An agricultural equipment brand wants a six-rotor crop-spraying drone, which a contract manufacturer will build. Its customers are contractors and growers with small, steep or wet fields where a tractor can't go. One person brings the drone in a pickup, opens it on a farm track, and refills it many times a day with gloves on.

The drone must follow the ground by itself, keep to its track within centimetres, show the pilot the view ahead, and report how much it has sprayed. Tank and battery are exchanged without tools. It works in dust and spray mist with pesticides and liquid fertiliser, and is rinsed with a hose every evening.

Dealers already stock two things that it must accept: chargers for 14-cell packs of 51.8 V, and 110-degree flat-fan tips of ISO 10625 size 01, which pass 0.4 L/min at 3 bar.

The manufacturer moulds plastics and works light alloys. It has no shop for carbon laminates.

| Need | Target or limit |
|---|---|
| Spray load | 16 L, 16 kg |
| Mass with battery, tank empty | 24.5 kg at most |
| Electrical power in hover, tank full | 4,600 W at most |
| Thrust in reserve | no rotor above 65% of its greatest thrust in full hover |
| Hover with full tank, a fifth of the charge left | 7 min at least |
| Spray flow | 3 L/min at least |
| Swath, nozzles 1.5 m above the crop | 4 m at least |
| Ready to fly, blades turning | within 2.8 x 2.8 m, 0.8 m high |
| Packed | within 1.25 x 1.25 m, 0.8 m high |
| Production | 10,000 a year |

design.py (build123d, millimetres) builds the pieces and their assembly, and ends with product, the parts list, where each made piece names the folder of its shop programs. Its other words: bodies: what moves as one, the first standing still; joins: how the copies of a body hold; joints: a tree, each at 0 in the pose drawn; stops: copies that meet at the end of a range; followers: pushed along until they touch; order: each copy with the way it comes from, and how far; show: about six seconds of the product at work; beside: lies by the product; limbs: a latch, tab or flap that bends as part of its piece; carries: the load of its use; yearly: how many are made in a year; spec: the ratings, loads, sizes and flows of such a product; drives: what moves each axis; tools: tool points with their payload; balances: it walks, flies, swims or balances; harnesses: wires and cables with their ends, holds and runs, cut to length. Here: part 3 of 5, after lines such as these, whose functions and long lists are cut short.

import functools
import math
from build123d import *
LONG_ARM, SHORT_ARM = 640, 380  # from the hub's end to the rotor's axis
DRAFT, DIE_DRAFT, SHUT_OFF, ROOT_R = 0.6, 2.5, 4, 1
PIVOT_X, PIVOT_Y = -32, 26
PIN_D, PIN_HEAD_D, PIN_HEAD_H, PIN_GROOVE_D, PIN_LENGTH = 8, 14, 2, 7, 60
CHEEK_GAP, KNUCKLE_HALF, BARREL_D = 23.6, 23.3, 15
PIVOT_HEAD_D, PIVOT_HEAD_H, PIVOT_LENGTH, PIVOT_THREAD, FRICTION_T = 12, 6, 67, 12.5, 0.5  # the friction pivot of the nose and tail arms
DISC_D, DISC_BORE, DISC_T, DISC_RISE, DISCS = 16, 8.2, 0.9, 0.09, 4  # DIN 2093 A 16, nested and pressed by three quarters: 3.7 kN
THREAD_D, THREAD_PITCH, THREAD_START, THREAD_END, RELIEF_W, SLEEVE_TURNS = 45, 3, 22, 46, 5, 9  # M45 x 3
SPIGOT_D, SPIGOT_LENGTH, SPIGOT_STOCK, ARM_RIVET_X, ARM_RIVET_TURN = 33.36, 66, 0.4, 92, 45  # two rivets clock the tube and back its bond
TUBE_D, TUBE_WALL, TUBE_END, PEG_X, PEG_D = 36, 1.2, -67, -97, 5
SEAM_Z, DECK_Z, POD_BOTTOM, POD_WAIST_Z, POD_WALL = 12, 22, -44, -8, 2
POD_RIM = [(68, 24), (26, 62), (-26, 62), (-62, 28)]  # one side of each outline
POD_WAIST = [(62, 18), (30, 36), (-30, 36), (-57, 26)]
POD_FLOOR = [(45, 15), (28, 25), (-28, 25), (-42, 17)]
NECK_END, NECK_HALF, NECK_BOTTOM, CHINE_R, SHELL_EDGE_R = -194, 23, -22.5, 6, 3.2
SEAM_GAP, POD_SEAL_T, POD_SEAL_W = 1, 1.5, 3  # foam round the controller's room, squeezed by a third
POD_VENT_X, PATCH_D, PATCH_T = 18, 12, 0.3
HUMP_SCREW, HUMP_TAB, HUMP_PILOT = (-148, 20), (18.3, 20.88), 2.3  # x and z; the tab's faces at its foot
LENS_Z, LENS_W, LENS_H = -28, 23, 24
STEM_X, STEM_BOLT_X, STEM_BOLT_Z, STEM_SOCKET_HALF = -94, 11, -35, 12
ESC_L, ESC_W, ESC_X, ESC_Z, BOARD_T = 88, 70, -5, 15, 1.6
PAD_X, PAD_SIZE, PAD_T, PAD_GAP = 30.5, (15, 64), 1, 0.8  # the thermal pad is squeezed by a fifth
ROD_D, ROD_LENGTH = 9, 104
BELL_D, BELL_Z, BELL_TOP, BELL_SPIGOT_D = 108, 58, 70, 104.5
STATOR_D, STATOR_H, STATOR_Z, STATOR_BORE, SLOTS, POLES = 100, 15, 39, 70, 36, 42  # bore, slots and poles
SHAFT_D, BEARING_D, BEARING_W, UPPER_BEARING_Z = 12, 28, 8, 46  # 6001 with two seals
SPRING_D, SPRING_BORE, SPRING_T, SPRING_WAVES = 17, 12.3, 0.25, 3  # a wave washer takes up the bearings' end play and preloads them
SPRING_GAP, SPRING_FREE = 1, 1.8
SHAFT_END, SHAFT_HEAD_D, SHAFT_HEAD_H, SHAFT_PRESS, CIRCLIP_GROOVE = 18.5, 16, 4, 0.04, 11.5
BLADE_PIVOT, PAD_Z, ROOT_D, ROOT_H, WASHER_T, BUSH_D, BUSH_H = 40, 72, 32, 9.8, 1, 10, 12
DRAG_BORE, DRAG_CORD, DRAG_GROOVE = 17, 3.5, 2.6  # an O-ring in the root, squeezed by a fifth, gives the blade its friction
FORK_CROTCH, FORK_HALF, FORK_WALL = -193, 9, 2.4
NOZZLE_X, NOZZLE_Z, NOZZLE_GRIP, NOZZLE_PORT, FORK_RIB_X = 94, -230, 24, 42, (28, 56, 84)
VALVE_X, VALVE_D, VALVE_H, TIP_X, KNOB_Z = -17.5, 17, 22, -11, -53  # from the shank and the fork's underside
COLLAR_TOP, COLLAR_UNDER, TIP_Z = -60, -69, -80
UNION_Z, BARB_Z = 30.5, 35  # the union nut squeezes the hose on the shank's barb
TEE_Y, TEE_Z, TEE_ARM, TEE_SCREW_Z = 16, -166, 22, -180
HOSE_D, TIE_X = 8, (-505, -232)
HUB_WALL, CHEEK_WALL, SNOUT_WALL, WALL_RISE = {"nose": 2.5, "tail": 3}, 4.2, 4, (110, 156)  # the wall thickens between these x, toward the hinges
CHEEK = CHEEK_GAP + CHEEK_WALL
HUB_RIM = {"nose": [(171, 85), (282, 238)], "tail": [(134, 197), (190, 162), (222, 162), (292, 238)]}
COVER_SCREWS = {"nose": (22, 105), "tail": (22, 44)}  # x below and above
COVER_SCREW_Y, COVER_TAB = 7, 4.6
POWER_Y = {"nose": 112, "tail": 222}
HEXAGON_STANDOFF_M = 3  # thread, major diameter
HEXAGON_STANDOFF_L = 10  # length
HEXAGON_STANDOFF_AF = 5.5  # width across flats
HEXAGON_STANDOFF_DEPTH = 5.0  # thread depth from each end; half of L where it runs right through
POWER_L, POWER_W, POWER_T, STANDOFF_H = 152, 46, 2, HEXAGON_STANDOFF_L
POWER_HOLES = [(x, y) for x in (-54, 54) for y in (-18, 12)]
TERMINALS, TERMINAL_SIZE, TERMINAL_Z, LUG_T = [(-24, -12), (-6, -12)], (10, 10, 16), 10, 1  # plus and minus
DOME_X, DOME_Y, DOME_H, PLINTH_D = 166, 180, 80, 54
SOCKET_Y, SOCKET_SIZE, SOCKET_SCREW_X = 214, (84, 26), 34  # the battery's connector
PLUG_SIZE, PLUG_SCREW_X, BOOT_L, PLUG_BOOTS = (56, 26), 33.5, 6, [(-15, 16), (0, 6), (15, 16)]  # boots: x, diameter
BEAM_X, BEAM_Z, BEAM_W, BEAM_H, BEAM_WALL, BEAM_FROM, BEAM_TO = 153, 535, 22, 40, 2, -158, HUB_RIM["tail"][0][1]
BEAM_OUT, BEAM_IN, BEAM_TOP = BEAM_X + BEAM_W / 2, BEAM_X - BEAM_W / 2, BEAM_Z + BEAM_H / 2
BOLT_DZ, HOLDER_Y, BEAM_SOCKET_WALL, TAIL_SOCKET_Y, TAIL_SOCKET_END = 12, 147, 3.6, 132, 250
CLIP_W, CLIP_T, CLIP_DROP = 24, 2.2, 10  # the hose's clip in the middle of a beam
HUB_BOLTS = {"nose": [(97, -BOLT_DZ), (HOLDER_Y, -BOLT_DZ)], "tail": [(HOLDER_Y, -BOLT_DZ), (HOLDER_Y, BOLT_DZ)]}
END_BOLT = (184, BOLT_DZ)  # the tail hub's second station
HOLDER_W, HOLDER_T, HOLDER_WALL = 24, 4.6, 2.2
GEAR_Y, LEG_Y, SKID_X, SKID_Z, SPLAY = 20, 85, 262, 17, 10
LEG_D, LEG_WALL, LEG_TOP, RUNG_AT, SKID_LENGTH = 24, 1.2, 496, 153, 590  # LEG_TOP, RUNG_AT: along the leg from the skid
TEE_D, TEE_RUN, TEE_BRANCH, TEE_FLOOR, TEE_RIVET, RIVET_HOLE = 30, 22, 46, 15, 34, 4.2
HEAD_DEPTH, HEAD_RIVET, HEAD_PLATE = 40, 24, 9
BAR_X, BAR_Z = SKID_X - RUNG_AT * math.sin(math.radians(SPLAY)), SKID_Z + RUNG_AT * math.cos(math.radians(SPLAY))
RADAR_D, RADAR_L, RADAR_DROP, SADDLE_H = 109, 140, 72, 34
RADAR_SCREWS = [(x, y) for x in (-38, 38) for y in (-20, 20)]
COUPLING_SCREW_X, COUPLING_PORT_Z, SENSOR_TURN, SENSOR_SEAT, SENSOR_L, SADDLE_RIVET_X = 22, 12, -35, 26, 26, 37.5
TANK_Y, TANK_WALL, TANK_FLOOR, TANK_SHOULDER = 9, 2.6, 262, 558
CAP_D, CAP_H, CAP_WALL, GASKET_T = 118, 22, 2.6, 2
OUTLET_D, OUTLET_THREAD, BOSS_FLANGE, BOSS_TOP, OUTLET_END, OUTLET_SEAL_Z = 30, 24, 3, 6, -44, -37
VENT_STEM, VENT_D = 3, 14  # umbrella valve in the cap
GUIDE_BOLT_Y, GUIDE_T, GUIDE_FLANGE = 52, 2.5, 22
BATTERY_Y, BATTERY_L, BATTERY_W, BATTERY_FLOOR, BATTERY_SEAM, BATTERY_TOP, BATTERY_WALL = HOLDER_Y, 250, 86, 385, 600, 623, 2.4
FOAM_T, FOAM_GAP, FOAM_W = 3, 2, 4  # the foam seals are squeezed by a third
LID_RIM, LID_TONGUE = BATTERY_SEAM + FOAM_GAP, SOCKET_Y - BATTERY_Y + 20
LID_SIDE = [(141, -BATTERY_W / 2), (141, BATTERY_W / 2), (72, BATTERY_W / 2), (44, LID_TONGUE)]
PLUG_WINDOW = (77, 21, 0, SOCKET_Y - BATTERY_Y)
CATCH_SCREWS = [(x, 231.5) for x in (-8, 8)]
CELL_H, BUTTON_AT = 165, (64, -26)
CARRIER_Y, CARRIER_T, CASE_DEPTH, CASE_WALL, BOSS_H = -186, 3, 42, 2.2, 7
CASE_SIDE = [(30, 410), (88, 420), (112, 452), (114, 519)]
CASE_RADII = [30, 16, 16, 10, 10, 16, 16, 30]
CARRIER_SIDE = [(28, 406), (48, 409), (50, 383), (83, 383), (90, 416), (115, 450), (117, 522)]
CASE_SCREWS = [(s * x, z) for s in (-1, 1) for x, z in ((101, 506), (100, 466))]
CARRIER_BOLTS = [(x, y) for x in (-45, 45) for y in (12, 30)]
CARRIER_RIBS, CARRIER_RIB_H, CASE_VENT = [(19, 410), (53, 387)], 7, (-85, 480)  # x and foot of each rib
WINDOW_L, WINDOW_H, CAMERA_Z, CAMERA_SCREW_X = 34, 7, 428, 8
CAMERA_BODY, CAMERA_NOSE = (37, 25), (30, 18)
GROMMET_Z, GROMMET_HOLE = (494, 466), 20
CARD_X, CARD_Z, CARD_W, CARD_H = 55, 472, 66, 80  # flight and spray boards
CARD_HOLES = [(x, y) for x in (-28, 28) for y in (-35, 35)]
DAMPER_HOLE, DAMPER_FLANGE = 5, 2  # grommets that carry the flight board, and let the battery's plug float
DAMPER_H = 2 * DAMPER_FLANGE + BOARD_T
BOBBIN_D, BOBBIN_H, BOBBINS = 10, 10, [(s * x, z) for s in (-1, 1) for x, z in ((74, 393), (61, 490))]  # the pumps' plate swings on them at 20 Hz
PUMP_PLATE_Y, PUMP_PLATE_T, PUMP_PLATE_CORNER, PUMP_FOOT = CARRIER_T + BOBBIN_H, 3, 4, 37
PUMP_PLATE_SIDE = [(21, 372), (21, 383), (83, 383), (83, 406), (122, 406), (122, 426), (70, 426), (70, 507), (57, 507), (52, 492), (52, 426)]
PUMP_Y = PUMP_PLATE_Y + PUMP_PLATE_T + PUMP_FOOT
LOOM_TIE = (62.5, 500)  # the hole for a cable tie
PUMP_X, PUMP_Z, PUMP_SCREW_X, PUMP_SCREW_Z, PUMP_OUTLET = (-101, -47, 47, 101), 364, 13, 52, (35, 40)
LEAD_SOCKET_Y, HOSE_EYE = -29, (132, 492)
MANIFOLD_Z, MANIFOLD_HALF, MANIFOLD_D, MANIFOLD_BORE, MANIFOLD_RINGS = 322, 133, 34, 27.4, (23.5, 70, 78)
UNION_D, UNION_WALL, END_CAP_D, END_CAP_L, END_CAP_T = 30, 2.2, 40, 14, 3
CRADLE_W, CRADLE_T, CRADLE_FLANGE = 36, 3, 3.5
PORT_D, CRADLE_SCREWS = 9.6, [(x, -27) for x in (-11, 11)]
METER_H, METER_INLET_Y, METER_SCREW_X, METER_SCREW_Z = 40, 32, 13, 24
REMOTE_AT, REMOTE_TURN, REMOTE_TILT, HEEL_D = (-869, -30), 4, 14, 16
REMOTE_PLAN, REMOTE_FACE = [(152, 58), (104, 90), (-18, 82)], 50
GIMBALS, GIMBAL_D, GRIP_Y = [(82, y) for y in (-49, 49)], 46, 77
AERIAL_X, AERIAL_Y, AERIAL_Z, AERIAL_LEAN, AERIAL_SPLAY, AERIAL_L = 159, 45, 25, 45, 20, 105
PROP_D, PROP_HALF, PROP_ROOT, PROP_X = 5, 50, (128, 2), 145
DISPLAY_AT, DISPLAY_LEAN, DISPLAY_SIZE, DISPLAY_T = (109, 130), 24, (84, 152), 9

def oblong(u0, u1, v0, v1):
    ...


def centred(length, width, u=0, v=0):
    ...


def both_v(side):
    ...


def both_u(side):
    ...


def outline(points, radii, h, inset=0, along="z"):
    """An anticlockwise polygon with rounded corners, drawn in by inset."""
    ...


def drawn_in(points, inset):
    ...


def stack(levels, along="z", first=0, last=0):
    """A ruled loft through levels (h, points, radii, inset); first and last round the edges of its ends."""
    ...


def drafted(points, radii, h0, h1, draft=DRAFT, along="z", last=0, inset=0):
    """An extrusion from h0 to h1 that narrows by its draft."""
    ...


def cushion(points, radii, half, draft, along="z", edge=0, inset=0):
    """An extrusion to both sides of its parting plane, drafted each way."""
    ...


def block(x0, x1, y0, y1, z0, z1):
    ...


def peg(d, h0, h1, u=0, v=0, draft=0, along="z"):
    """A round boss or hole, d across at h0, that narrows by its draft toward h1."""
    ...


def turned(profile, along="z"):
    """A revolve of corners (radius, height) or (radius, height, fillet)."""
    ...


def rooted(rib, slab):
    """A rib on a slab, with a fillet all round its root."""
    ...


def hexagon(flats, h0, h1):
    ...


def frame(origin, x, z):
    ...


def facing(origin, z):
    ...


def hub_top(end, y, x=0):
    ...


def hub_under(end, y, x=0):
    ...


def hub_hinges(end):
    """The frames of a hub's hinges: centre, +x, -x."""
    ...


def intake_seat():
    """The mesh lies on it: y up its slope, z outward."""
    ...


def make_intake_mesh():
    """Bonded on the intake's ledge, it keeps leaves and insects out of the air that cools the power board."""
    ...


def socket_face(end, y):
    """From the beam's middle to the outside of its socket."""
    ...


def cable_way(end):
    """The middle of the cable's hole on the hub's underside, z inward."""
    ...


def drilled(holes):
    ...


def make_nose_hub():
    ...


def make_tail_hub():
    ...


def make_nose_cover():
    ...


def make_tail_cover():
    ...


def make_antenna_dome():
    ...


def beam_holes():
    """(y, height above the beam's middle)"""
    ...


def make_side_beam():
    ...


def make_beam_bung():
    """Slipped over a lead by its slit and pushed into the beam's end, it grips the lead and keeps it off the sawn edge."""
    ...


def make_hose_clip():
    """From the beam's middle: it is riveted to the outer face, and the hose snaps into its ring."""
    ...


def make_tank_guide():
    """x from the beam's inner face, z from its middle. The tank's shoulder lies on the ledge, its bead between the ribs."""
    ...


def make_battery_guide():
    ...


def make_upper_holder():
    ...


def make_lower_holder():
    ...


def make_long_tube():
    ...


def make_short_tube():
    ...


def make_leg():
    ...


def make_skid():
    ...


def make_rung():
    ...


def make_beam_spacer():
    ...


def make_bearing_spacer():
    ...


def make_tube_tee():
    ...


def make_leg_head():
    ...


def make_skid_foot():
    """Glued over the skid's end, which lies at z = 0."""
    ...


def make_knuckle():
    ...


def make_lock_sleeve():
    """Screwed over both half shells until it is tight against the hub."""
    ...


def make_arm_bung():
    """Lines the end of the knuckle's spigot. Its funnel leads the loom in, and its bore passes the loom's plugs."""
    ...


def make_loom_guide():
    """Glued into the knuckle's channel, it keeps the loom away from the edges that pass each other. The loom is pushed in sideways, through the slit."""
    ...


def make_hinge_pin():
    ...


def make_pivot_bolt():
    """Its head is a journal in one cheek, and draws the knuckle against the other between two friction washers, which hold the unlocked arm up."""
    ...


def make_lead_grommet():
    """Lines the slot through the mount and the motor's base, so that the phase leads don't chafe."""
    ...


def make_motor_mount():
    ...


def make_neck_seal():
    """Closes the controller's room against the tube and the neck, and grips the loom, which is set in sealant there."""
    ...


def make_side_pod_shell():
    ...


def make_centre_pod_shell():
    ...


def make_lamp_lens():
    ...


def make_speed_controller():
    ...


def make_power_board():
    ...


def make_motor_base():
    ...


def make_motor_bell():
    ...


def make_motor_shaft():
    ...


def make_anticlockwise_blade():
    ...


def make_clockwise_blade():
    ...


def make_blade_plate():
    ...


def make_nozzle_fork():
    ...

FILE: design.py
SEALS = {  # corners and radii of each outline, the outer one first
    "lid_seal": [(both_u(LID_SIDE), [10] * 8), (drawn_in(both_u([*LID_SIDE[:3], (62.5, 58)]), FOAM_W), [6, 6, 14, 6, 6, 14, 6, 6]), (centred(*PLUG_WINDOW), [2] * 4)],
    "case_seal": [(drawn_in(both_u(CASE_SIDE), inset), [r - inset for r in CASE_RADII]) for inset in (-1, FOAM_W - 1)],
    "camera_seal": [(centred(*CAMERA_BODY), [5] * 4), (centred(*CAMERA_NOSE), [3] * 4)],
    "plug_seal": [(centred(*PLUG_SIZE), [4] * 4), (drawn_in(centred(*PLUG_SIZE), FOAM_W), [6] * 4)],
    "pod_seal": [(drawn_in(both_v(POD_RIM), inset), [22 - inset] * 8) for inset in (0, POD_SEAL_W)]}


def foam_seal(name, thickness=FOAM_T):
    """Closed-cell foam with a self-adhesive back."""
    with BuildPart() as seal:
        with BuildSketch():
            for k, (points, radii) in enumerate(SEALS[name]):
                add(Face(outline(points, radii, 0)), mode=Mode.SUBTRACT if k else Mode.ADD)
        extrude(amount=thickness)
    return seal.part


def make_lid_seal():
    return foam_seal("lid_seal")


def make_case_seal():
    return foam_seal("case_seal")


def make_camera_seal():
    return foam_seal("camera_seal")


def make_plug_seal():
    return foam_seal("plug_seal")


def make_pod_seal():
    return foam_seal("pod_seal", POD_SEAL_T)


def make_window():
    with BuildPart() as window:
        add(drafted(centred(WINDOW_L + 6, WINDOW_H + 6), 3, 0, -1.4, 2))  # glued to the inside of the case
        add(drafted(centred(WINDOW_L, WINDOW_H), 2, 0, 1.4, 2))
    return window.part


def carrier_holes():
    return [((x, y, hub_under("nose", -CARRIER_Y - y) + 0.2), (0, 0, -1), 4.5, 6.5) for x, y in CARRIER_BOLTS]


def card_posts():
    return [(s * CARD_X + x, CARD_Z + z) for s in (-1, 1) for x, z in CARD_HOLES]


def carrier_moulding():
    top = hub_under("nose", -CARRIER_Y)
    with BuildPart() as carrier:
        add(drafted(both_u(CARRIER_SIDE), 5, 0, CARRIER_T, 2, "y"))
        flanges = [drafted(centred(44, 4, s * 38, top - 2), 1, 0, 38, along="y") for s in (-1, 1)]  # under the hub
        ribs = [drafted(oblong(s * x - 1.1, s * x + 1.1, foot, top - 6), 0.5, 1, CARRIER_T + CARRIER_RIB_H, 1, "y") for x, foot in CARRIER_RIBS for s in (-1, 1)]
        for rib in flanges + ribs:
            add(rooted(rib, block(-80, 80, -1, CARRIER_T, 370, top + 10)) & drafted(both_u(CARRIER_SIDE), 5, 1, CARRIER_T + CARRIER_RIB_H + 1, 0, "y", inset=0.5))
        add(flanges)
        for s in (-1, 1):
            for x, _ in CARRIER_RIBS:  # gussets
                add(stack([(1, oblong(s * x - 1.3, s * x + 1.3, top - 20, top - 1), 0, 0), (36, oblong(s * x - 0.9, s * x + 0.9, top - 5, top - 2), 0, 0)], "y"))
            add(drafted(centred(36, 18, s * (HOSE_EYE[0] - 9), HOSE_EYE[1]), 8, 0, CARRIER_T, 2, "y"))  # an eye that grips the hose
            add(peg(HOSE_D, 0, CARRIER_T, s * HOSE_EYE[0], HOSE_EYE[1], along="y"), mode=Mode.SUBTRACT)
        for x, z in CASE_SCREWS + card_posts():
            add(peg(6.8, 0, -BOSS_H, x, z, 1, "y"))
            add(peg(2.3, -BOSS_H, 1.6, x, z, along="y"), mode=Mode.SUBTRACT)
        holes = [(GROMMET_HOLE, 0, z) for z in GROMMET_Z] + [(3.4, s * CAMERA_SCREW_X, CAMERA_Z) for s in (-1, 1)]
        holes += [(4.5, x, z) for x, z in (*BOBBINS, CASE_VENT)]
        add([peg(d, 0, CARRIER_T, x, z, along="y") for d, x, z in holes], mode=Mode.SUBTRACT)
    return carrier.part


def make_pump_carrier():
    with BuildPart() as carrier:
        add(carrier_moulding())
        add(drilled(carrier_holes()), mode=Mode.SUBTRACT)
    return carrier.part


def pump_plate_holes():
    ties = [(s * LOOM_TIE[0], LOOM_TIE[1]) for s in (-1, 1)]
    return BOBBINS + ties + [(x + s * PUMP_SCREW_X, PUMP_Z + PUMP_SCREW_Z) for x in PUMP_X for s in (-1, 1)] + [(s * METER_SCREW_X, PUMP_Z + METER_SCREW_Z) for s in (-1, 1)]


def make_pump_plate():
    """Pumps, manifold and flowmeter come off with it by four nuts, and the avionics case stays shut."""
    with BuildPart() as plate:
        with BuildSketch():
            add(Face(outline(both_u(PUMP_PLATE_SIDE), PUMP_PLATE_CORNER, 0)))
            with Locations(*pump_plate_holes()):
                Circle(2.25, mode=Mode.SUBTRACT)
        extrude(amount=PUMP_PLATE_T)
    return plate.part


def manifold_bores(reach=1):
    return [peg(MANIFOLD_BORE, 0, s * (MANIFOLD_HALF + reach), draft=-0.55, along="x") for s in (-1, 1)]


def make_manifold():
    """The suction rail: the flowmeter feeds its middle port, and each pump draws from a port in a ribbed collar."""
    r, top = MANIFOLD_D / 2, PUMP_Z - MANIFOLD_Z
    with BuildPart() as manifold:
        with Locations(*((x, 0) for x in PUMP_X)):
            add(peg(UNION_D, 0, top - 1, draft=DRAFT))
            with PolarLocations(UNION_D / 2, 8, 22.5):
                add(drafted(centred(3, 2.6), 0.8, 0, top - 3))
            add([peg(UNION_D - 2 * UNION_WALL - 1.2, 0, top, draft=-DRAFT), drafted(centred(6, 8, 0, UNION_D / 2), 0, 0, top, -DRAFT)], mode=Mode.SUBTRACT)  # the slot drains it
        add([peg(14.6, 0, top, x, draft=DRAFT) for x in (*PUMP_X, 0)])
        add(peg(MANIFOLD_D, -MANIFOLD_HALF, MANIFOLD_HALF, along="x"))
        add([turned([(r - 1, s * x - 1.8), (r + 3, s * x - 1), (r + 3, s * x + 1), (r - 1, s * x + 1.8)], "x") for x in MANIFOLD_RINGS for s in (-1, 1)])
        with Locations(*((x, 0) for x in (*PUMP_X, 0))):
            add(turned([(0, 0), (3.7, 0), (4, top - 12), (PORT_D / 2 - 0.05, top - 12), (PORT_D / 2 + 0.05, top - 1), (PORT_D / 2 + 0.6, top), (0, top)]), mode=Mode.SUBTRACT)
        add(manifold_bores(), mode=Mode.SUBTRACT)
    return manifold.part


def make_manifold_plug():
    """A ribbed cup over the rail's end, which lies at z = 0."""
    r, outer = MANIFOLD_D / 2, END_CAP_D / 2
    with BuildPart() as plug:
        add(turned([(0, 0), (r, 0), (r + 0.15, -END_CAP_L), (outer, -END_CAP_L), (outer - 0.2, END_CAP_T, 2), (0, END_CAP_T)]))
        with PolarLocations(outer, 12):
            add(drafted(centred(3.4, 2.4), 0.6, -END_CAP_L, 0.5, 1))
    return plug.part


def cradle_pins(end):
    return [peg(4.5, PUMP_Z - MANIFOLD_Z - CRADLE_FLANGE - 1, end, x, y) for x, y in CRADLE_SCREWS]


def make_manifold_cradle():
    """Screwed under the flowmeter, it holds the rail up on the five spigots."""
    r, top, tip = MANIFOLD_D / 2, PUMP_Z - MANIFOLD_Z, 1 - PUMP_FOOT
    outer, under = r + CRADLE_T, top - CRADLE_FLANGE
    side = [(tip, top), (tip, under), (-outer, under), (-outer, -outer), (outer, -outer), (outer, 5), (r, 5), (r, -r), (-r, -r), (-r, top)]
    with BuildPart() as cradle:
        add(cushion(side, [1, 1, 2, outer - 0.1, outer - 0.1, 1, 1, r - 0.1, r - 0.1, 5], CRADLE_W / 2, DRAFT, "x"))
        add(cradle_pins(top + 1), mode=Mode.SUBTRACT)
    return cradle.part


# ---- Bought units
def make_stator():
    top, root = STATOR_Z + STATOR_H, STATOR_BORE / 2 + 3
    with BuildPart() as stator:
        with BuildSketch(Plane.XY.offset(STATOR_Z)):
            Circle(STATOR_D / 2)
            Circle(STATOR_BORE / 2, mode=Mode.SUBTRACT)
            with PolarLocations(root + 7, SLOTS, 180 / SLOTS):
                Rectangle(14, 1.6, mode=Mode.SUBTRACT)
        extrude(amount=STATOR_H)
        with BuildSketch(Plane.XY.offset(STATOR_Z - 3)):  # the coils
            with PolarLocations(root + 5.8, SLOTS):
                Rectangle(9.4, 6.2)
        extrude(amount=top - STATOR_Z + 6)
    return stator.part


def make_magnet_ring():
    yoke = BELL_SPIGOT_D / 2 + 0.04
    with BuildPart() as ring:
        add(turned([(yoke, STATOR_Z - 2.5), (BELL_D / 2, STATOR_Z - 2.5), (BELL_D / 2, BELL_Z), (yoke, BELL_Z)]))
        add([turned(centred(0.6, 1, BELL_D / 2, z)) for z in (STATOR_Z, STATOR_Z + STATOR_H)], mode=Mode.SUBTRACT)  # turned bands
        with BuildSketch(Plane.XY.offset(STATOR_Z)):
            with PolarLocations(STATOR_D / 2 + 1.6, POLES):
                Rectangle(2.4, 6.2)
        extrude(amount=STATOR_H)
    return ring.part


def make_ring(outside, bore, height):
    with BuildPart() as ring:
        with BuildSketch():
            Circle(outside / 2)
            Circle(bore / 2, mode=Mode.SUBTRACT)
        extrude(amount=height)
    return ring.part


def make_circlip():  # DIN 471 12 x 1
    inner = CIRCLIP_GROOVE / 2
    with BuildPart() as ring:
        with BuildSketch():
            with Locations((0, 0.36)):
                Circle(inner + 1.44)
            with Locations((-3.35, -8), (3.35, -8)):
                Rectangle(3.4, 9)
            Circle(inner + 3.3, mode=Mode.INTERSECT)
            Circle(inner, mode=Mode.SUBTRACT)
            Rectangle(3.3, 13, align=(Align.CENTER, Align.MAX), mode=Mode.SUBTRACT)
            with Locations((-3.35, -6.55), (3.35, -6.55)):
                Circle(0.85, mode=Mode.SUBTRACT)
        extrude(amount=1)
    return ring.part


def make_spring_washer():
    """Waved, and drawn at its free height."""
    swing = (SPRING_FREE - SPRING_T) / 2
    angles = [math.radians(a) for a in range(0, 360, 10)]
    rims = [Edge.make_spline([Vector(d / 2 * math.cos(a), d / 2 * math.sin(a), swing * (1 - math.cos(SPRING_WAVES * a))) for a in angles],
                             periodic=True, parameters=[*angles, math.tau]) for d in (SPRING_BORE, SPRING_D)]
    with BuildPart() as washer:
        add(Solid.extrude(Face.make_surface_from_curves(*rims), (0, 0, SPRING_T)))
    return washer.part


def make_disc_spring():
    """As it is pressed in place; free, it stands 1.25 high."""
    with BuildPart() as disc:
        add(turned([(DISC_D / 2, 0), (DISC_D / 2, DISC_T), (DISC_BORE / 2, DISC_T + DISC_RISE), (DISC_BORE / 2, DISC_RISE)]))
    return disc.part


def make_e_clip():  # DIN 6799 7
    with BuildPart() as clip:
        with BuildSketch():
            Circle(PIN_GROOVE_D)
            Circle(PIN_GROOVE_D / 2, mode=Mode.SUBTRACT)
            Rectangle(8, 6, align=(Align.MIN, Align.CENTER), mode=Mode.SUBTRACT)
        extrude(amount=0.9)
    return clip.part


def make_thermal_pad():
    with BuildPart() as pad:
        with BuildSketch():
            RectangleRounded(*PAD_SIZE, 3)
        extrude(amount=PAD_T)
    return pad.part


def make_button_screw(d, length):  # ISO 7380
    r, high = {3: 2.85, 4: 3.8, 5: 4.75, 6: 5.25}[d], 0.55 * d
    with BuildPart() as screw:
        with BuildSketch(Plane.XZ):
            with BuildLine():
                Polyline((0.35 * d, high), (0, high), (0, -length), (0.4 * d, -length), (d / 2, 0.1 * d - length), (d / 2, 0), (r, 0), (r, 0.15 * high))
                RadiusArc((r, 0.15 * high), (0.35 * d, high), -1.2 * r)
            make_face()
        revolve(axis=Axis.Z)
        add(hexagon({3: 2, 4: 2.5, 5: 3, 6: 4}[d], 0.35 * high, high), mode=Mode.SUBTRACT)
    return screw.part


def make_tapping_screw(d, length):
    r, high = 0.945 * d, 0.83 * d
    with BuildPart() as screw:
        add(turned([(0, -length), (0.1 * d, -length), (d / 2, 0.8 * d - length), (d / 2, 0), (r, 0), (r, high, 0.4 * d), (0, high)]))
        with Locations((0, 0, high)):
            Box(d, 0.2 * d, high, mode=Mode.SUBTRACT)
            Box(0.2 * d, d, high, mode=Mode.SUBTRACT)
    return screw.part


def make_nut(d, flats, high, collar=0):
    with BuildPart() as nut:
        add(hexagon(flats, 0, high))
        if collar:
            add(peg(0.94 * flats, high, collar, draft=15))
        add(peg(d, 0, high + collar), mode=Mode.SUBTRACT)
    return nut.part


def make_hexagon_standoff_standoff():
    up = (Align.CENTER, Align.CENTER, Align.MIN)
    with BuildPart() as standoff:
        Cylinder(0.59 * HEXAGON_STANDOFF_AF, HEXAGON_STANDOFF_L, align=up)
        chamfer(standoff.edges().filter_by(GeomType.CIRCLE), 0.08 * HEXAGON_STANDOFF_AF)  # turned ends, which cut the hexagon's corners
        with BuildSketch():
            RegularPolygon(HEXAGON_STANDOFF_AF / 2, 6, major_radius=False, rotation=30)
        extrude(amount=HEXAGON_STANDOFF_L, mode=Mode.INTERSECT)
        with Locations((0, 0, 0), (0, 0, HEXAGON_STANDOFF_L - HEXAGON_STANDOFF_DEPTH)):
            Cylinder(HEXAGON_STANDOFF_M / 2, HEXAGON_STANDOFF_DEPTH, align=up, mode=Mode.SUBTRACT)  # threads, at their major diameter
    return standoff.part


def make_blind_rivet():
    back = LEG_D / 2 - LEG_WALL - TEE_D / 2 - 0.2
    with BuildPart() as rivet:
        add(turned([(0, back - 4), (2.1, back - 4), (2.9, back - 1.6), (2.7, back - 0.3), (2, back), (2, 0), (4.2, 0), (4.2, 0.6), (2.6, 1.4), (1.2, 1.7), (1.2, 0.5), (0, 0.5)]))
    return rivet.part


def make_o_ring(bore, cord):
    with BuildPart() as ring:
        Torus((bore + cord) / 2, cord / 2)
    return ring.part


def make_grommet(hole, panel):
    r = hole / 2
    with BuildPart() as grommet:
        add(turned([(r - 2.5, -panel - 2), (r - 0.5, -panel - 2), (r + 0.9, -panel), (r, -panel), (r, 0), (r + 2.5, 0), (r + 2.5, 2, 1), (r - 2.5, 2)]))
    return grommet.part


def make_damper():
    neck, flange = DAMPER_HOLE / 2, DAMPER_HOLE / 2 + 0.9
    with BuildPart() as damper:
        add(peg(2 * flange, 0, DAMPER_H))
        add([peg(3, 0, DAMPER_H), turned(oblong(neck, flange + 1, DAMPER_FLANGE, DAMPER_FLANGE + BOARD_T))], mode=Mode.SUBTRACT)
    return damper.part


def make_bobbin():
    with BuildPart() as bobbin:
        add([peg(BOBBIN_D, 0, BOBBIN_H), peg(4, BOBBIN_H, BOBBIN_H + 10)])
        add(peg(4, 0, 4), mode=Mode.SUBTRACT)
    return bobbin.part


def make_power_terminal():
    width, depth, height = TERMINAL_SIZE
    with BuildPart() as terminal:
        add(drafted(centred(width, depth), 0.5, 0, height, 0))
        add(peg(5, -depth, depth, 0, TERMINAL_Z, along="y"), mode=Mode.SUBTRACT)
    return terminal.part


def make_vent_patch():
    with BuildPart() as patch:
        with BuildSketch():
            Circle(PATCH_D / 2)
        extrude(amount=PATCH_T)
    return patch.part

def make_vent_valve():
    stem, r = VENT_STEM / 2, VENT_D / 2
    with BuildPart() as valve:
        add(turned([(0, -1.2), (3, -1.1), (r, -0.4), (r, 0), (stem, 0), (stem, CAP_WALL), (stem + 0.6, CAP_WALL), (stem - 0.5, CAP_WALL + 2.5), (0, CAP_WALL + 2.5)]))
    return valve.part


def make_nozzle_body():
    """Its shank stands up through the fork from z = 0. Beside it the check valve stands upright over the tip, with its bleed knob toward -x."""
    duct = (COLLAR_TOP + COLLAR_UNDER) / 2
    with BuildPart() as body:
        add(turned([(0, COLLAR_TOP), (5.2, COLLAR_TOP), (5.2, -32), (7, -28), (7, -4), (8.5, -4), (8.5, 0), (5, 0), (5, BARB_Z),
                    (2.7, BARB_Z), (2.7, BARB_Z + 3), (3.2, BARB_Z + 3.5), (2.4, NOZZLE_PORT), (0, NOZZLE_PORT)]))
        add(drafted(both_v([(6.5, 8), (VALVE_X - 11, 12.5)]), [6.5, 10.5, 10.5, 6.5], COLLAR_TOP, COLLAR_UNDER, 0, last=2))
        add(peg(VALVE_D, COLLAR_TOP, COLLAR_TOP + VALVE_H, VALVE_X))
        add(Pos(TIP_X, 0, TIP_Z) * turned([(0, 0), (8.5, 0), (8.5, 4), (7, 4), (7, 12), (0, 12)]))
        with BuildPart(Plane((VALVE_X, 0, KNOB_Z), z_dir=(-1, 0, 0))):
            add(turned([(0, 0), (4, 0), (4, 14.5), (8, 14.5, 1), (8, 25, 2), (0, 25)]))
            with PolarLocations(9, 6):
                add(peg(4, 14, 26), mode=Mode.SUBTRACT)
        add([peg(3.8, duct - 1, NOZZLE_PORT), peg(4.4, TIP_X - 2.5, 2.5, 0, duct, along="x"), peg(3.8, TIP_Z, duct + 1, TIP_X)], mode=Mode.SUBTRACT)  # past the diaphragm
    return body.part


def make_union_nut():
    with BuildPart() as nut:
        add(hexagon(12.5, UNION_Z, NOZZLE_PORT))
        add(turned([(0, UNION_Z), (5, UNION_Z), (5, BARB_Z + 2), (HOSE_D / 2, NOZZLE_PORT - 2), (HOSE_D / 2, NOZZLE_PORT), (0, NOZZLE_PORT)]), mode=Mode.SUBTRACT)
    return nut.part


def make_valve_nut():
    with BuildPart() as nut:
        add(turned([(VALVE_D / 2, 0), (12, 0), (11.8, VALVE_H + 4, 4), (0, VALVE_H + 4), (0, VALVE_H), (VALVE_D / 2, VALVE_H)]))
        with PolarLocations(13.6, 8, 22.5):
            add(peg(5, 12, VALVE_H + 5), mode=Mode.SUBTRACT)
        add(peg(8.2, 0, -13, 0, KNOB_Z - COLLAR_TOP, along="x"), mode=Mode.SUBTRACT)
    return nut.part


def make_nozzle_cap():
    """A quarter-turn cap with two wings holds the flat fan tip."""
    with BuildPart() as cap:
        add(turned([(0.5, -14), (5, -14, 2), (5.5, -9), (12, -9, 3), (12.5, 10), (7, 10), (7, 4), (8.5, 4), (8.5, 0), (0.5, 0)]))
        with PolarLocations(13.5, 2):
            add(drafted(centred(8, 4), 1.5, 9, -6, 2))
        add(block(-6, 6, -0.4, 0.4, -15, -12), mode=Mode.SUBTRACT)
    return cap.part


def make_hose_tee():
    """Its lug lies on the fork, at y = TEE_Y - FORK_HALF."""
    face, drop = TEE_Y - FORK_HALF, TEE_SCREW_Z - TEE_Z
    with BuildPart() as tee:
        for turn in (-90, 0, 90):
            add(Rot(0, turn, 0) * turned([(0, 5), (5.6, 5), (6.6, 8), (6.6, TEE_ARM - 3), (5, TEE_ARM - 3), (5, TEE_ARM - 1.5), (6.4, TEE_ARM - 1.5), (6.4, TEE_ARM), (0, TEE_ARM)]))
        add([block(-6, 6, -6, face, -6, 6), block(-5, 5, face - 3, face, drop - 5, 0)])
        add([peg(3.2, 0, face, 0, drop, along="y"), peg(5, -TEE_ARM, TEE_ARM, along="x"), peg(4.8, 0, TEE_ARM)], mode=Mode.SUBTRACT)
    return tee.part


def make_rod_antenna():
    with BuildPart() as rod:
        add(turned([(0, -ROD_LENGTH), (ROD_D / 2, -ROD_LENGTH, 2), (ROD_D / 2 + 0.5, 0), (3, 0), (3, 8), (0, 8)]))
    return rod.part


def make_helix_antenna():
    with BuildPart() as antenna:
        add(turned([(0, -12), (5, -12), (5, 0), (19, 0), (19, 5), (8, 5), (8, 68), (0, 68)]))
    return antenna.part


def sealed_spigot():
    """Goes into a port of the manifold, with the groove of an O-ring 7 x 1.5."""
    r = PORT_D / 2 - 0.15
    return turned([(0, 0), (r, 0), (r, -5), (3.55, -5), (3.55, -7.2), (r, -7.2), (r, -10.5), (r - 0.5, -11), (0, -11)])


def lead_socket(top):
    """Takes a sealed M8 plug of four pins."""
    return peg(8, top - 5, top, 0, LEAD_SOCKET_Y)


def make_pump_body():
    """Valve head, diaphragm case and crank case with the motor's stator; its foot faces -y."""
    foot, (out_y, out_z) = -PUMP_FOOT, PUMP_OUTLET
    with BuildPart() as pump:
        add(stack([(z, centred(52, 52), 10, inset) for z, inset in ((0, 3), (3, 0), (18, 0), (19, 1), (20, 0), (34, 0), (40, 4))]))
        add([peg(42, 40, 74), block(-18, 18, foot, -10, PUMP_SCREW_Z - 8, PUMP_SCREW_Z + 8), peg(14, 5, out_z, 0, out_y), block(-5, 5, 20, out_y, 6, 17)])
        with GridLocations(36, 36, 2, 2):
            add(peg(5, 40, 42.5))
        add(sealed_spigot())
        add([peg(4, foot, foot + 9, s * PUMP_SCREW_X, PUMP_SCREW_Z, along="y") for s in (-1, 1)], mode=Mode.SUBTRACT)
        add([peg(6.05, 48, 74), peg(5, -11, 6), peg(5, 10, out_z, 0, out_y), lead_socket(PUMP_SCREW_Z + 8)], mode=Mode.SUBTRACT)
    return pump.part


def make_pump_rotor():
    with BuildPart() as rotor:
        add(turned([(0, 50), (3, 50), (3, 74), (5, 74), (5, 75), (21, 75), (21, 98, 4), (0, 98)]))
        with PolarLocations(12, 6):
            add(peg(6, 96, 98), mode=Mode.SUBTRACT)
    return rotor.part


def make_flowmeter():
    """It stands between the pumps; the feed hose comes up into the elbow at its back."""
    foot, duct = -PUMP_FOOT, METER_H - 14
    with BuildPart() as meter:
        add([drafted(oblong(-19, 19, foot, 16), 2, 0, METER_H, 0), sealed_spigot(), peg(17, 0, duct + 9, 0, METER_INLET_Y), peg(14, 0, METER_INLET_Y, 0, duct, along="y")])
        add([*(peg(4, foot, foot + 9, s * METER_SCREW_X, METER_SCREW_Z, along="y") for s in (-1, 1)), *(peg(4, 0, 10, x, y) for x, y in CRADLE_SCREWS)], mode=Mode.SUBTRACT)
        add([peg(5.5, -11, duct + 1), peg(6.5, -4, METER_INLET_Y + 4, 0, duct, along="y"), peg(5.5, 0, duct + 1, 0, METER_INLET_Y), lead_socket(METER_H)], mode=Mode.SUBTRACT)
    return meter.part


def make_camera():
    with BuildPart() as camera:
        add(drafted(centred(*CAMERA_BODY), 5, 0, CASE_WALL + FOAM_GAP - CASE_DEPTH, 0, "y"))
        add([drafted(centred(*CAMERA_NOSE), 3, 0, -CASE_DEPTH - 2, 0, "y", last=1.2), peg(15, -CASE_DEPTH - 2, -CASE_DEPTH - 5, along="y")])
        add([peg(3, 0, -7, s * CAMERA_SCREW_X, along="y") for s in (-1, 1)] + [peg(11, -CASE_DEPTH - 5, -CASE_DEPTH - 3.5, draft=45, along="y")], mode=Mode.SUBTRACT)
    return camera.part


def make_radar():
    r, half = RADAR_D / 2, RADAR_L / 2
    with BuildPart() as radar:
        add(Pos(0, 0, -RADAR_DROP) * turned([(0, -half), (r, -half, 5), (r, 22 - half), (r - 1, 23 - half), (r, 24 - half), (r, half, 8), (0, half)], "x"))
        add(drafted(centred(90, 54), 6, 0, -30, 0))
        add([peg(LEG_D, -50, 50, along="x"), *(peg(4, 0, -14, x, y) for x, y in RADAR_SCREWS)], mode=Mode.SUBTRACT)
    return radar.part


def sensor_port():
    """In the coupling's side, z outward."""
    return Rot(0, 0, SENSOR_TURN) * Pos(SENSOR_SEAT, 0, COUPLING_PORT_Z) * Rot(0, 90, 0)


def make_tank_coupling():
    with BuildPart() as coupling:
        add([drafted(centred(56, 26), 8, 0, 3, 0), peg(30, 0, 50), peg(17, 0, -30, 0, COUPLING_PORT_Z, along="y"), sensor_port() * peg(15, -SENSOR_SEAT, 0)])
        add([turned([(0, 6), (9.15, 6), (9.15, 45), (13, 50), (0, 50)]), peg(8, 0, -30, 0, COUPLING_PORT_Z, along="y"), *(peg(3.8, 0, 3, s * COUPLING_SCREW_X) for s in (-1, 1))], mode=Mode.SUBTRACT)
        add([sensor_port() * peg(d, -depth, 0) for d, depth in ((10, 9), (3, SENSOR_SEAT))], mode=Mode.SUBTRACT)
    return coupling.part


def make_level_sensor():
    """Reads the head of liquid over the coupling."""
    with BuildPart() as sensor:
        add([peg(10, -8, 0), hexagon(14, 0, 6), peg(13, 6, SENSOR_L)])
    return sensor.part


def make_outlet_boss():
    with BuildPart() as boss:
        add(turned([(OUTLET_THREAD / 2, -BOSS_FLANGE), (21, -BOSS_FLANGE), (21, 0), (OUTLET_D / 2 - 0.05, 0), (OUTLET_D / 2 - 0.05, BOSS_TOP), (OUTLET_THREAD / 2, BOSS_TOP)]))
    return boss.part


def make_outlet_valve():
    """It is screwed out with its strainer for rinsing."""
    seat, r = -BOSS_FLANGE, OUTLET_THREAD / 2
    with BuildPart() as valve:
        add([turned([(0, OUTLET_END), (8, OUTLET_END), (9, OUTLET_END + 2), (9, seat - 1), (r, seat - 1), (r, BOSS_TOP), (11, BOSS_TOP), (10.5, 40), (0, 40)]), hexagon(36, seat - 4, seat)])
        add(turned([(0, OUTLET_END), (4, OUTLET_END), (4, -6), (9, 0), (9, 38), (0, 38)]), mode=Mode.SUBTRACT)
        add([turned(oblong(7.55, 10, OUTLET_SEAL_Z - 1.4, OUTLET_SEAL_Z + 1.4)), turned(oblong(12.6, 15.4, seat - 1.5, seat))], mode=Mode.SUBTRACT)  # grooves of the O-rings
        with PolarLocations(10, 8):
            add(block(-3, 3, -0.6, 0.6, BOSS_TOP + 0.5, 35), mode=Mode.SUBTRACT)  # strainer
    return valve.part


def make_cell_block():
    with BuildPart() as cells:
        with BuildSketch():
            with GridLocations(16.8, 0, 14, 1):
                RectangleRounded(16.4, 73, 4)
            Rectangle(230, 60)
        extrude(amount=CELL_H)
        add(drafted(centred(200, 56), 3, CELL_H, CELL_H + 8, 0))  # management board
    return cells.part


def contacts(play, z):
    """Ten power blades, four short signal pins and two long guide pins, from z upward."""
    blades = [drafted(centred(1.5 + play, 10 + play, x, -2), 0, z, z + 12 + 5 * play, 0) for x in range(-18, 19, 4)]
    guides = [Pos(x, 0, z) * turned([(0, 0), (2 + 5 * play, 0), (2 + play / 2, 1), (2 + play / 2, 13), (0.6 + 7 * play, 17), (0, 17)]) for x in (-24, 24)]
    return blades + guides + [peg(1.2 + play, z, z + 7 + 5 * play, x, 6.5) for x in range(-6, 7, 4)]


def make_battery_plug():
    """On the aircraft, where its blades are dead; z from the hub's roof. It floats on two dampers, and its leads are moulded in."""
    face = LID_RIM - hub_top("tail", SOCKET_Y) - 0.5
    with BuildPart() as plug:
        add([drafted(centred(*PLUG_SIZE), 4, FOAM_GAP, FOAM_GAP + 2.4, 0), drafted(centred(2 * PLUG_SCREW_X + 10, 12), 5, DAMPER_FLANGE, DAMPER_FLANGE + BOARD_T, 0)])
        add([drafted(centred(PLUG_SIZE[0] - 1, 18), 3, FOAM_GAP, face, 0), *contacts(0, face), *(peg(d, FOAM_GAP, -BOOT_L, x) for x, d in PLUG_BOOTS)])
        add([peg(DAMPER_HOLE, 0, DAMPER_H, s * PLUG_SCREW_X) for s in (-1, 1)], mode=Mode.SUBTRACT)
    return plug.part


def make_battery_socket():
    """In the battery's lid: its contacts lie deep in slots that no finger enters."""
    top = BATTERY_TOP - BATTERY_WALL - LID_RIM
    with BuildPart() as socket:
        add(drafted(centred(*SOCKET_SIZE), 4, 0, top, 0, last=2))
        add([*contacts(0.2, 0), *(peg(3, top, top - 8, s * SOCKET_SCREW_X) for s in (-1, 1))], mode=Mode.SUBTRACT)
    return socket.part


def make_power_button():
    with BuildPart() as button:
        add(turned([(0, -14), (6, -14), (6, 0), (7.5, 0), (7, 1.5), (4.6, 1.5), (4.5, 2.5, 0.5), (0, 2.5)]))
    return button.part


def aerial_places():
    return [Pos(AERIAL_X, s * AERIAL_Y, AERIAL_Z) * Rot(-s * AERIAL_SPLAY, 0, 0) * Rot(0, AERIAL_LEAN, 0) for s in (-1, 1)]


def display_place():
    """The middle of the display's back."""
    return Pos(DISPLAY_AT[0], 0, DISPLAY_AT[1]) * Rot(0, -DISPLAY_LEAN, 0)


def make_remote_grip():
    with BuildPart() as grip:
        add(cushion([(-4, 2), (78, -5), (96, 14), (78, 36), (0, 34)], 11, 12, 3, "y", 8))
    return grip.part


def make_remote_handle():
    tilt = math.radians(REMOTE_TILT)
    foot = (PROP_X, ((PROP_D - HEEL_D) / 2 - PROP_X * math.sin(tilt)) / math.cos(tilt))
    with BuildPart() as handle:
        with BuildLine() as wire:
            FilletPolyline(*((x, s * PROP_HALF, z) for s, (x, z) in ((-1, PROP_ROOT), (-1, foot), (1, foot), (1, PROP_ROOT))), radius=7)
        with BuildSketch(Plane(wire.line @ 0, z_dir=wire.line % 0)):
            Circle(PROP_D / 2)
        sweep()
    return handle.part


def make_remote():
    """The radio controller's case, with the folding arm that carries its display."""
    plan, face = both_v(REMOTE_PLAN), REMOTE_FACE
    with BuildPart() as remote:
        add(Solid.make_loft([outline(plan, 36, z, inset) for z, inset in ((-6, 22), (0, 10), (22, 0), (face - 7, 7), (face, 17))]))
        add(Pos(0, 0, 22) * (cushion(plan, 36, 0.4, 0, inset=-2) - cushion(plan, 36, 0.4, 0, inset=0.8)), mode=Mode.SUBTRACT)  # seam
        add(turned([(0, -52), (HEEL_D / 2, -52, 5), (HEEL_D / 2, 52, 5), (0, 52)], "y"))
        add([drafted(centred(26, 30, 120), 6, face - 6, face + 22, 4, last=4), peg(20, -19, 19, 122, face + 22, along="y"), peg(17, -14, 14, 84, face + 50, along="y")])
        add(cushion([(118, face + 16), (126, face + 27), (88, face + 55), (80, face + 45)], 2, 9, 0, "y"))
        add(display_place() * drafted(centred(44, 26, -16), 6, 0, -14, 8))
        add([Pos(x, y, face) * turned([(0, -4), (d / 2, -4), (d / 2, 2, 1), (0, 2)]) for x, y, d in ((22, -44, 16), (22, 44, 16), *((46, 14 * k, 8) for k in (-1, 0, 1)))])  # buttons
        for s in (-1, 1):
            add(Pos(120, s * 68, 12) * turned([(0, -4), (13, -4, 1), (13, 4, 1), (0, 4)]))  # thumb wheel
            add([peg(3.5, face, 30, x, s * y) for x, y in ((110, 75), (117, 71), (124, 67), (114, 66))], mode=Mode.SUBTRACT)  # speaker
            add(Pos(0, s * GRIP_Y) * make_remote_grip(), mode=Mode.SUBTRACT)
            add(peg(13, AERIAL_X - 24, AERIAL_X, s * AERIAL_Y, AERIAL_Z, along="x"))
        add([place * peg(14, -7, 7, along="y") for place in aerial_places()], mode=Mode.SUBTRACT)
        add([make_remote_handle(), *(peg(GIMBAL_D, face + 1, face - 10, x, y) for x, y in GIMBALS)], mode=Mode.SUBTRACT)
    return remote.part


def make_remote_gimbal():
    r = GIMBAL_D / 2
    with BuildPart() as gimbal:
        add(turned([(0, -10), (r, -10), (r, 0), (r - 2, 0), (r - 7, -7), (14, -7), (9, -1, 6), (0, -1)]))
    return gimbal.part


def make_remote_stick():
    with BuildPart() as stick:
        add(turned([(0, -1), (2.2, -1), (2.2, 11), (4.5, 13), (4.5, 25, 1), (0, 25)]))
    return stick.part


def make_remote_aerial():
    with BuildPart() as aerial:
        add(peg(14, -6, 6, along="y"))
        add(stack([(0, centred(8, 11), 3.5, 0), (AERIAL_L, centred(6, 11), 2.8, 0)], last=2))
    return aerial.part


def make_remote_screen():
    with BuildPart() as screen:
        add(drafted(centred(*DISPLAY_SIZE), 8, DISPLAY_T - 1, DISPLAY_T, 0, inset=1.5))
    return screen.part


def make_remote_display():
    with BuildPart() as display:
        add(drafted(centred(*DISPLAY_SIZE), 8, DISPLAY_T, 0, 0, last=3))
        add(make_remote_screen(), mode=Mode.SUBTRACT)
    return display.part


# ---- Places
HUBS = {"nose": Rot(0, 0, 180), "tail": Location()}
ARM_TABLE = [  # name, hub, its hinge, turn of the propeller from x, hand (1: anticlockwise from above)
    ("nose", "nose", 0, -19, 1), ("front right", "nose", 2, 132, -1), ("rear right", "tail", 1, 17, 1),
    ("tail", "tail", 0, 134, -1), ("rear left", "tail", 2, 11, -1), ("front left", "nose", 1, 44, 1)]
SIDE_ARMS, CENTRE_ARMS, FRONT_ARMS = (1, 2, 4, 5), (0, 3), (1, 5)
HINGES = [HUBS[end] * hub_hinges(end)[k] for _, end, k, _, _ in ARM_TABLE]
PODS = [frame((h * Pos(LONG_ARM if k in SIDE_ARMS else SHORT_ARM, 0)).position, h.x_axis.direction, (0, 0, 1)) for k, h in enumerate(HINGES)]
ROTORS = [Pos(pod.position) * Rot(0, 0, row[3]) for pod, row in zip(PODS, ARM_TABLE)]
ROOTS = [rotor * Rot(0, 0, turn) * Pos(BLADE_PIVOT, 0) for rotor in ROTORS for turn in (0, 180)]
FLIP, INTAKE = Rot(180, 0, 0), HUBS["nose"] * intake_seat()
ALONG_X, ALONG_Y = Rot(0, 90, 0), Rot(-90, 0, 0)
PINS = [h * Pos(PIVOT_X, PIVOT_Y) * (FLIP if h.z_axis.direction.Z < 0 else Location()) * Pos(0, 0, CHEEK + 0.1) for h in (HINGES[k] for k in SIDE_ARMS)]
PIVOTS = [HINGES[k] * Pos(PIVOT_X, PIVOT_Y) for k in CENTRE_ARMS]
DISC_SEATS = [p * FLIP * Pos(0, 0, CHEEK + 0.06) for p in PIVOTS]
ARM_RIVETS = [Pos(h.position - pod.position) * pod * Rot(180 + s * ARM_RIVET_TURN, 0, 0) * Pos(ARM_RIVET_X, 0, TUBE_D / 2) for h, pod in zip(HINGES, PODS) for s in (-1, 1)]
HUMP_SCREWS = [pod * Pos(HUMP_SCREW[0], 0, HUMP_SCREW[1]) * Rot(s * 90, 0, 0) * Pos(0, 0, NECK_HALF - 0.32) for pod in PODS for s in (-1, 1)]
POD_VENTS = [(k, POD_VENT_X) for k in range(len(PODS))] + [(k, 0) for k in SIDE_ARMS if k not in FRONT_ARMS]
BUNGS = [h * Pos(THREAD_END + SPIGOT_LENGTH, 0) * ALONG_X for h in HINGES]
FORKS = [PODS[k] * Pos(STEM_X, 0) * Rot(0, 0, 0 if HINGES[k].z_axis.direction.Z > 0 else 180) for k in SIDE_ARMS]
NOZZLES = [PODS[k] * Pos(STEM_X + s * NOZZLE_X, 0, NOZZLE_Z) for k in SIDE_ARMS for s in (-1, 1)]
LENS_LEAN = (POD_WAIST[0][0] - POD_FLOOR[0][0]) / (POD_WAIST_Z - POD_BOTTOM)
LENS = frame((POD_FLOOR[0][0] + (LENS_Z - POD_BOTTOM) * LENS_LEAN, 0, LENS_Z), (0, 1, 0), (1, 0, -LENS_LEAN))
SIDES = [Location(), Rot(0, 0, 180)]  # right, left
TRESTLES = [Pos(0, GEAR_Y) * side * Pos(SKID_X, 0, SKID_Z) * Rot(0, -SPLAY, 0) for side in SIDES]
LEGS = [trestle * Pos(0, s * LEG_Y) for trestle in TRESTLES for s in (-1, 1)]
HEADS = [Pos(0, GEAR_Y) * side * Pos(BEAM_OUT, s * LEG_Y, BEAM_Z) for side in SIDES for s in (-1, 1)]
TEES = [trestle * place for trestle in TRESTLES for place in (
    *(Pos(0, s * LEG_Y) for s in (-1, 1)), *(Pos(0, s * LEG_Y, RUNG_AT) * Rot(s * 90, 0, 0) for s in (-1, 1)), Pos(0, 0, RUNG_AT) * Rot(0, SPLAY - 90, 0))]
BAR = Pos(0, GEAR_Y, BAR_Z)
TANK, BATTERY, CARRIER = Pos(0, TANK_Y), Pos(0, BATTERY_Y), Pos(0, CARRIER_Y)
GUIDES = [TANK * side * Pos(BEAM_IN, 0, BEAM_Z) for side in SIDES]
PUMPS = [CARRIER * Pos(x, PUMP_Y, PUMP_Z) for x in PUMP_X]
METER, MANIFOLD = CARRIER * Pos(0, PUMP_Y, PUMP_Z), CARRIER * Pos(0, PUMP_Y, MANIFOLD_Z)
REMOTE = Pos(*REMOTE_AT, HEEL_D / 2) * Rot(0, 0, REMOTE_TURN) * Rot(0, -REMOTE_TILT, 0)
FORWARD = Rot(90, 0, 0)
CARDS = [CARRIER * Pos(s * CARD_X, -BOSS_H, CARD_Z) * FORWARD for s in (-1, 1)]
MOUNTS = [CARRIER * Pos(x, CARRIER_T, z) * ALONG_Y for x, z in BOBBINS]
COUPLING, OUTLET = BAR * Pos(0, 0, SADDLE_H), Pos(0, GEAR_Y, TANK_FLOOR)
CLIPS = [Pos(0, GEAR_Y) * side * Pos(BEAM_X, 0, BEAM_Z) for side in SIDES]
CLIP_RIVETS = [clip * Pos(BEAM_W / 2 + CLIP_T, 0, BOLT_DZ) * ALONG_X for clip in CLIPS]
BEAM_ENDS = [frame((s * BEAM_X, y, BEAM_Z), (s, 0, 0), (0, inward, 0)) for s in (1, -1) for y, inward in ((BEAM_TO, -1), (BEAM_FROM, 1))]


def on_top(end, x, y):
    return HUBS[end] * Pos(x, y, hub_top(end, y)) * Rot(-DRAFT, 0, 0)


def on_underside(end, x, y):
    return HUBS[end] * Pos(x, y, hub_under(end, y)) * Rot(DRAFT, 0, 0)


POWER_BOARDS = [on_underside(end, 0, POWER_Y[end]) * Pos(0, 0, HUB_WALL[end] + STANDOFF_H) for end in HUBS]
STANDOFFS = [place * Pos(x, y, -STANDOFF_H) for place in POWER_BOARDS for x, y in POWER_HOLES]
POSTS = [place * Pos(x, y, POWER_T) for place in POWER_BOARDS for x, y in TERMINALS]
LUGS = [post * Pos(0, -TERMINAL_SIZE[1] / 2, TERMINAL_Z) * FORWARD for post in POSTS]
CABLE_WAYS = {end: HUBS[end] * cable_way(end) * FLIP for end in HUBS}
DOMES = [on_top("nose", s * DOME_X, DOME_Y) for s in (-1, 1)]
PLUG = Pos(0, SOCKET_Y, hub_top("tail", SOCKET_Y))
PLUG_FIXINGS = [PLUG * Pos(s * PLUG_SCREW_X, 0) for s in (-1, 1)]
CATCH_FIXINGS = [on_top("tail", x, y) for x, y in CATCH_SCREWS]
COVER_FIXINGS = [place for end in HUBS for s in (-1, 1) for y in [HUB_RIM[end][0][1] + COVER_SCREW_Y]
                 for place in (on_underside(end, s * COVER_SCREWS[end][0], y) * FLIP, on_top(end, s * COVER_SCREWS[end][1], y))]


def across_beam(s, y, dz, inner, outer):
    """The two ends of a bolt: on the inner side, and on the outer."""
    return facing((s * inner, y, BEAM_Z + dz), (-s, 0, 0)), facing((s * outer, y, BEAM_Z + dz), (s, 0, 0))


NOSE_BOLTS = [across_beam(s, -y, dz, BEAM_X - socket_face("nose", y) - 0.04, BEAM_X + socket_face("nose", y) + (HOLDER_T - 0.02 if y == HOLDER_Y else 0.04))[::-1] for s in (1, -1) for y, dz in HUB_BOLTS["nose"]]
TAIL_BOLTS = [across_beam(s, y, dz, BEAM_IN - GUIDE_T, BEAM_X + socket_face("tail", y) + HOLDER_T - 0.02) for s in (1, -1) for y, dz in HUB_BOLTS["tail"]]
END_BOLTS = [across_beam(s, *END_BOLT, BEAM_IN, BEAM_X + socket_face("tail", END_BOLT[0]) + 0.03) for s in (1, -1)]
LEG_BOLTS = [across_beam(s, head.position.Y, dz, BEAM_IN, BEAM_OUT + HEAD_PLATE) for head, s in zip(HEADS, (1, 1, -1, -1)) for dz in (-BOLT_DZ, BOLT_DZ)]
GUIDE_BOLTS = [across_beam(s, TANK_Y + k * GUIDE_BOLT_Y, BOLT_DZ, BEAM_IN - GUIDE_T, BEAM_OUT) for s in (1, -1) for k in (-1, 1)]
RIVETS = [tee * Pos(TEE_D / 2, 0, z) * ALONG_X for tee in TEES for z in (0, TEE_RIVET)] + [leg * Pos(0, TEE_D / 2, LEG_TOP - HEAD_RIVET) * ALONG_Y for leg in LEGS]
STEM_BOLTS = [fork * Pos(s * STEM_BOLT_X, 0, STEM_BOLT_Z) * FORWARD * Pos(0, 0, STEM_SOCKET_HALF + 0.02) for fork in FORKS for s in (-1, 1)]
CARRIER_FIXINGS = [on_underside("nose", x, -CARRIER_Y - y) for x, y in CARRIER_BOLTS]

if __name__ == "__main__":
    knuckle, lock_sleeve, hinge_pin, e_clip, long_tube, short_tube = make_knuckle(), make_lock_sleeve(), make_hinge_pin(), make_e_clip(), make_long_tube(), make_short_tube()
    motor_mount, side_pod_shell, centre_pod_shell, lamp_lens = make_motor_mount(), make_side_pod_shell(), make_centre_pod_shell(), make_lamp_lens()
    speed_controller, thermal_pad, power_board, arm_bung = make_speed_controller(), make_thermal_pad(), make_power_board(), make_arm_bung()
    motor_base, motor_bell, motor_shaft, stator, magnet_ring = make_motor_base(), make_motor_bell(), make_motor_shaft(), make_stator(), make_magnet_ring()
    inner_ring, outer_ring, bearing_spacer, circlip = make_ring(17.1, SHAFT_D, BEARING_W), make_ring(BEARING_D, 17.7, BEARING_W), make_bearing_spacer(), make_circlip()
    anticlockwise_blade, clockwise_blade, blade_plate = make_anticlockwise_blade(), make_clockwise_blade(), make_blade_plate()
    blade_washer, blade_bush, friction_ring = make_ring(ROOT_D - 2, BUSH_D + 0.2, WASHER_T), make_ring(BUSH_D, 6.2, BUSH_H), make_o_ring(DRAG_BORE, DRAG_CORD)
    nozzle_fork, nozzle_body, valve_nut, nozzle_cap, hose_tee = make_nozzle_fork(), make_nozzle_body(), make_valve_nut(), make_nozzle_cap(), make_hose_tee()
    side_beam, tank_guide, battery_guide, upper_holder, lower_holder = make_side_beam(), make_tank_guide(), make_battery_guide(), make_upper_holder(), make_lower_holder()
    leg, skid, rung, tube_tee, leg_head, skid_foot, rivet = make_leg(), make_skid(), make_rung(), make_tube_tee(), make_leg_head(), make_skid_foot(), make_blind_rivet()
    antenna_dome, helix_antenna, rod_antenna, window, grommet = make_antenna_dome(), make_helix_antenna(), make_rod_antenna(), make_window(), make_grommet(GROMMET_HOLE, CARRIER_T)
    beam_spacer, lead_grommet, loom_guide, spring_washer = make_beam_spacer(), make_lead_grommet(), make_loom_guide(), make_spring_washer()
    pump_body, pump_rotor, manifold_plug, port_seal = make_pump_body(), make_pump_rotor(), make_manifold_plug(), make_o_ring(7, 1.5)
    pivot_bolt, disc_spring, friction_washer, vent_patch = make_pivot_bolt(), make_disc_spring(), make_ring(BARREL_D - 1, DISC_BORE, FRICTION_T), make_vent_patch()
    beam_bung, hose_clip, pod_seal, neck_seal, union_nut = make_beam_bung(), make_hose_clip(), make_pod_seal(), make_neck_seal(), make_union_nut()
    damper, bobbin, power_terminal = make_damper(), make_bobbin(), make_power_terminal()
    remote_grip, remote_gimbal, remote_stick, remote_aerial = make_remote_grip(), make_remote_gimbal(), make_remote_stick(), make_remote_aerial()
    screw, tapping, nut = functools.cache(make_button_screw), functools.cache(make_tapping_screw), functools.cache(make_nut)
    lock_nut_m3, lock_nut_m4, lock_nut_m5, standoff = nut(3, 5.5, 2.4, 4), nut(4, 7, 3.2, 5), nut(5, 8, 4.7, 6.2), make_hexagon_standoff_standoff()
    assembly = Compound(children=[
        HUBS["nose"] * make_nose_hub(),  # Nose hub-1
        HUBS["tail"] * make_tail_hub(),  # Tail hub-1
        INTAKE * make_intake_mesh(),  # Intake mesh-1
        HUBS["nose"] * make_nose_cover(),  # Nose cover-1
        HUBS["tail"] * make_tail_cover(),  # Tail cover-1
        *[p * tapping(2.2, 9.5) for p in COVER_FIXINGS],  # Cover screw
        *[Pos(s * BEAM_X, 0, BEAM_Z) * side_beam for s in (1, -1)],  # Side beam
        *[Pos(s * BEAM_X, y, BEAM_Z + dz) * ALONG_X * beam_spacer for s in (1, -1) for y, dz in beam_holes()],  # Beam spacer
        *[p * beam_bung for p in BEAM_ENDS],  # Beam bung
        *[p * hose_clip for p in CLIPS],  # Hose clip
        *[p * rivet for p in CLIP_RIVETS],  # Clip rivet
        *[p * screw(5, 40) for p, _ in NOSE_BOLTS[::2]],  # Nose bolt
        *[p * screw(5, 45) for p, _ in NOSE_BOLTS[1::2]],  # Holder bolt
        *[p * screw(5, 40) for p, _ in TAIL_BOLTS],  # Tail bolt
        *[p * screw(5, 35) for p, _ in END_BOLTS],  # End bolt
        *[p * screw(5, 40) for p, _ in LEG_BOLTS],  # Leg bolt
        *[p * lock_nut_m5 for _, p in NOSE_BOLTS + TAIL_BOLTS + LEG_BOLTS + END_BOLTS],  # Frame nut
        *[p * tank_guide for p in GUIDES],  # Tank guide
        *[p * screw(5, 35) for p, _ in GUIDE_BOLTS],  # Guide bolt
        *[p * lock_nut_m5 for _, p in GUIDE_BOLTS],  # Guide nut
        *[BATTERY * side * battery_guide for side in SIDES],  # Battery guide
        *[Pos(0, HOLDER_Y) * side * upper_holder for side in SIDES],  # Upper arm holder
        *[Pos(0, -HOLDER_Y) * side * lower_holder for side in SIDES],  # Lower arm holder
        *[p * ALONG_Y * skid for p in TRESTLES],  # Skid
        *[p * Rot(s * 90, 0, 0) * Pos(0, 0, SKID_LENGTH / 2) * skid_foot for p in TRESTLES for s in (1, -1)],  # Skid foot
        *[p * leg for p in LEGS],  # Leg
        *[p * Pos(0, 0, RUNG_AT) * ALONG_Y * rung for p in TRESTLES],  # Rung
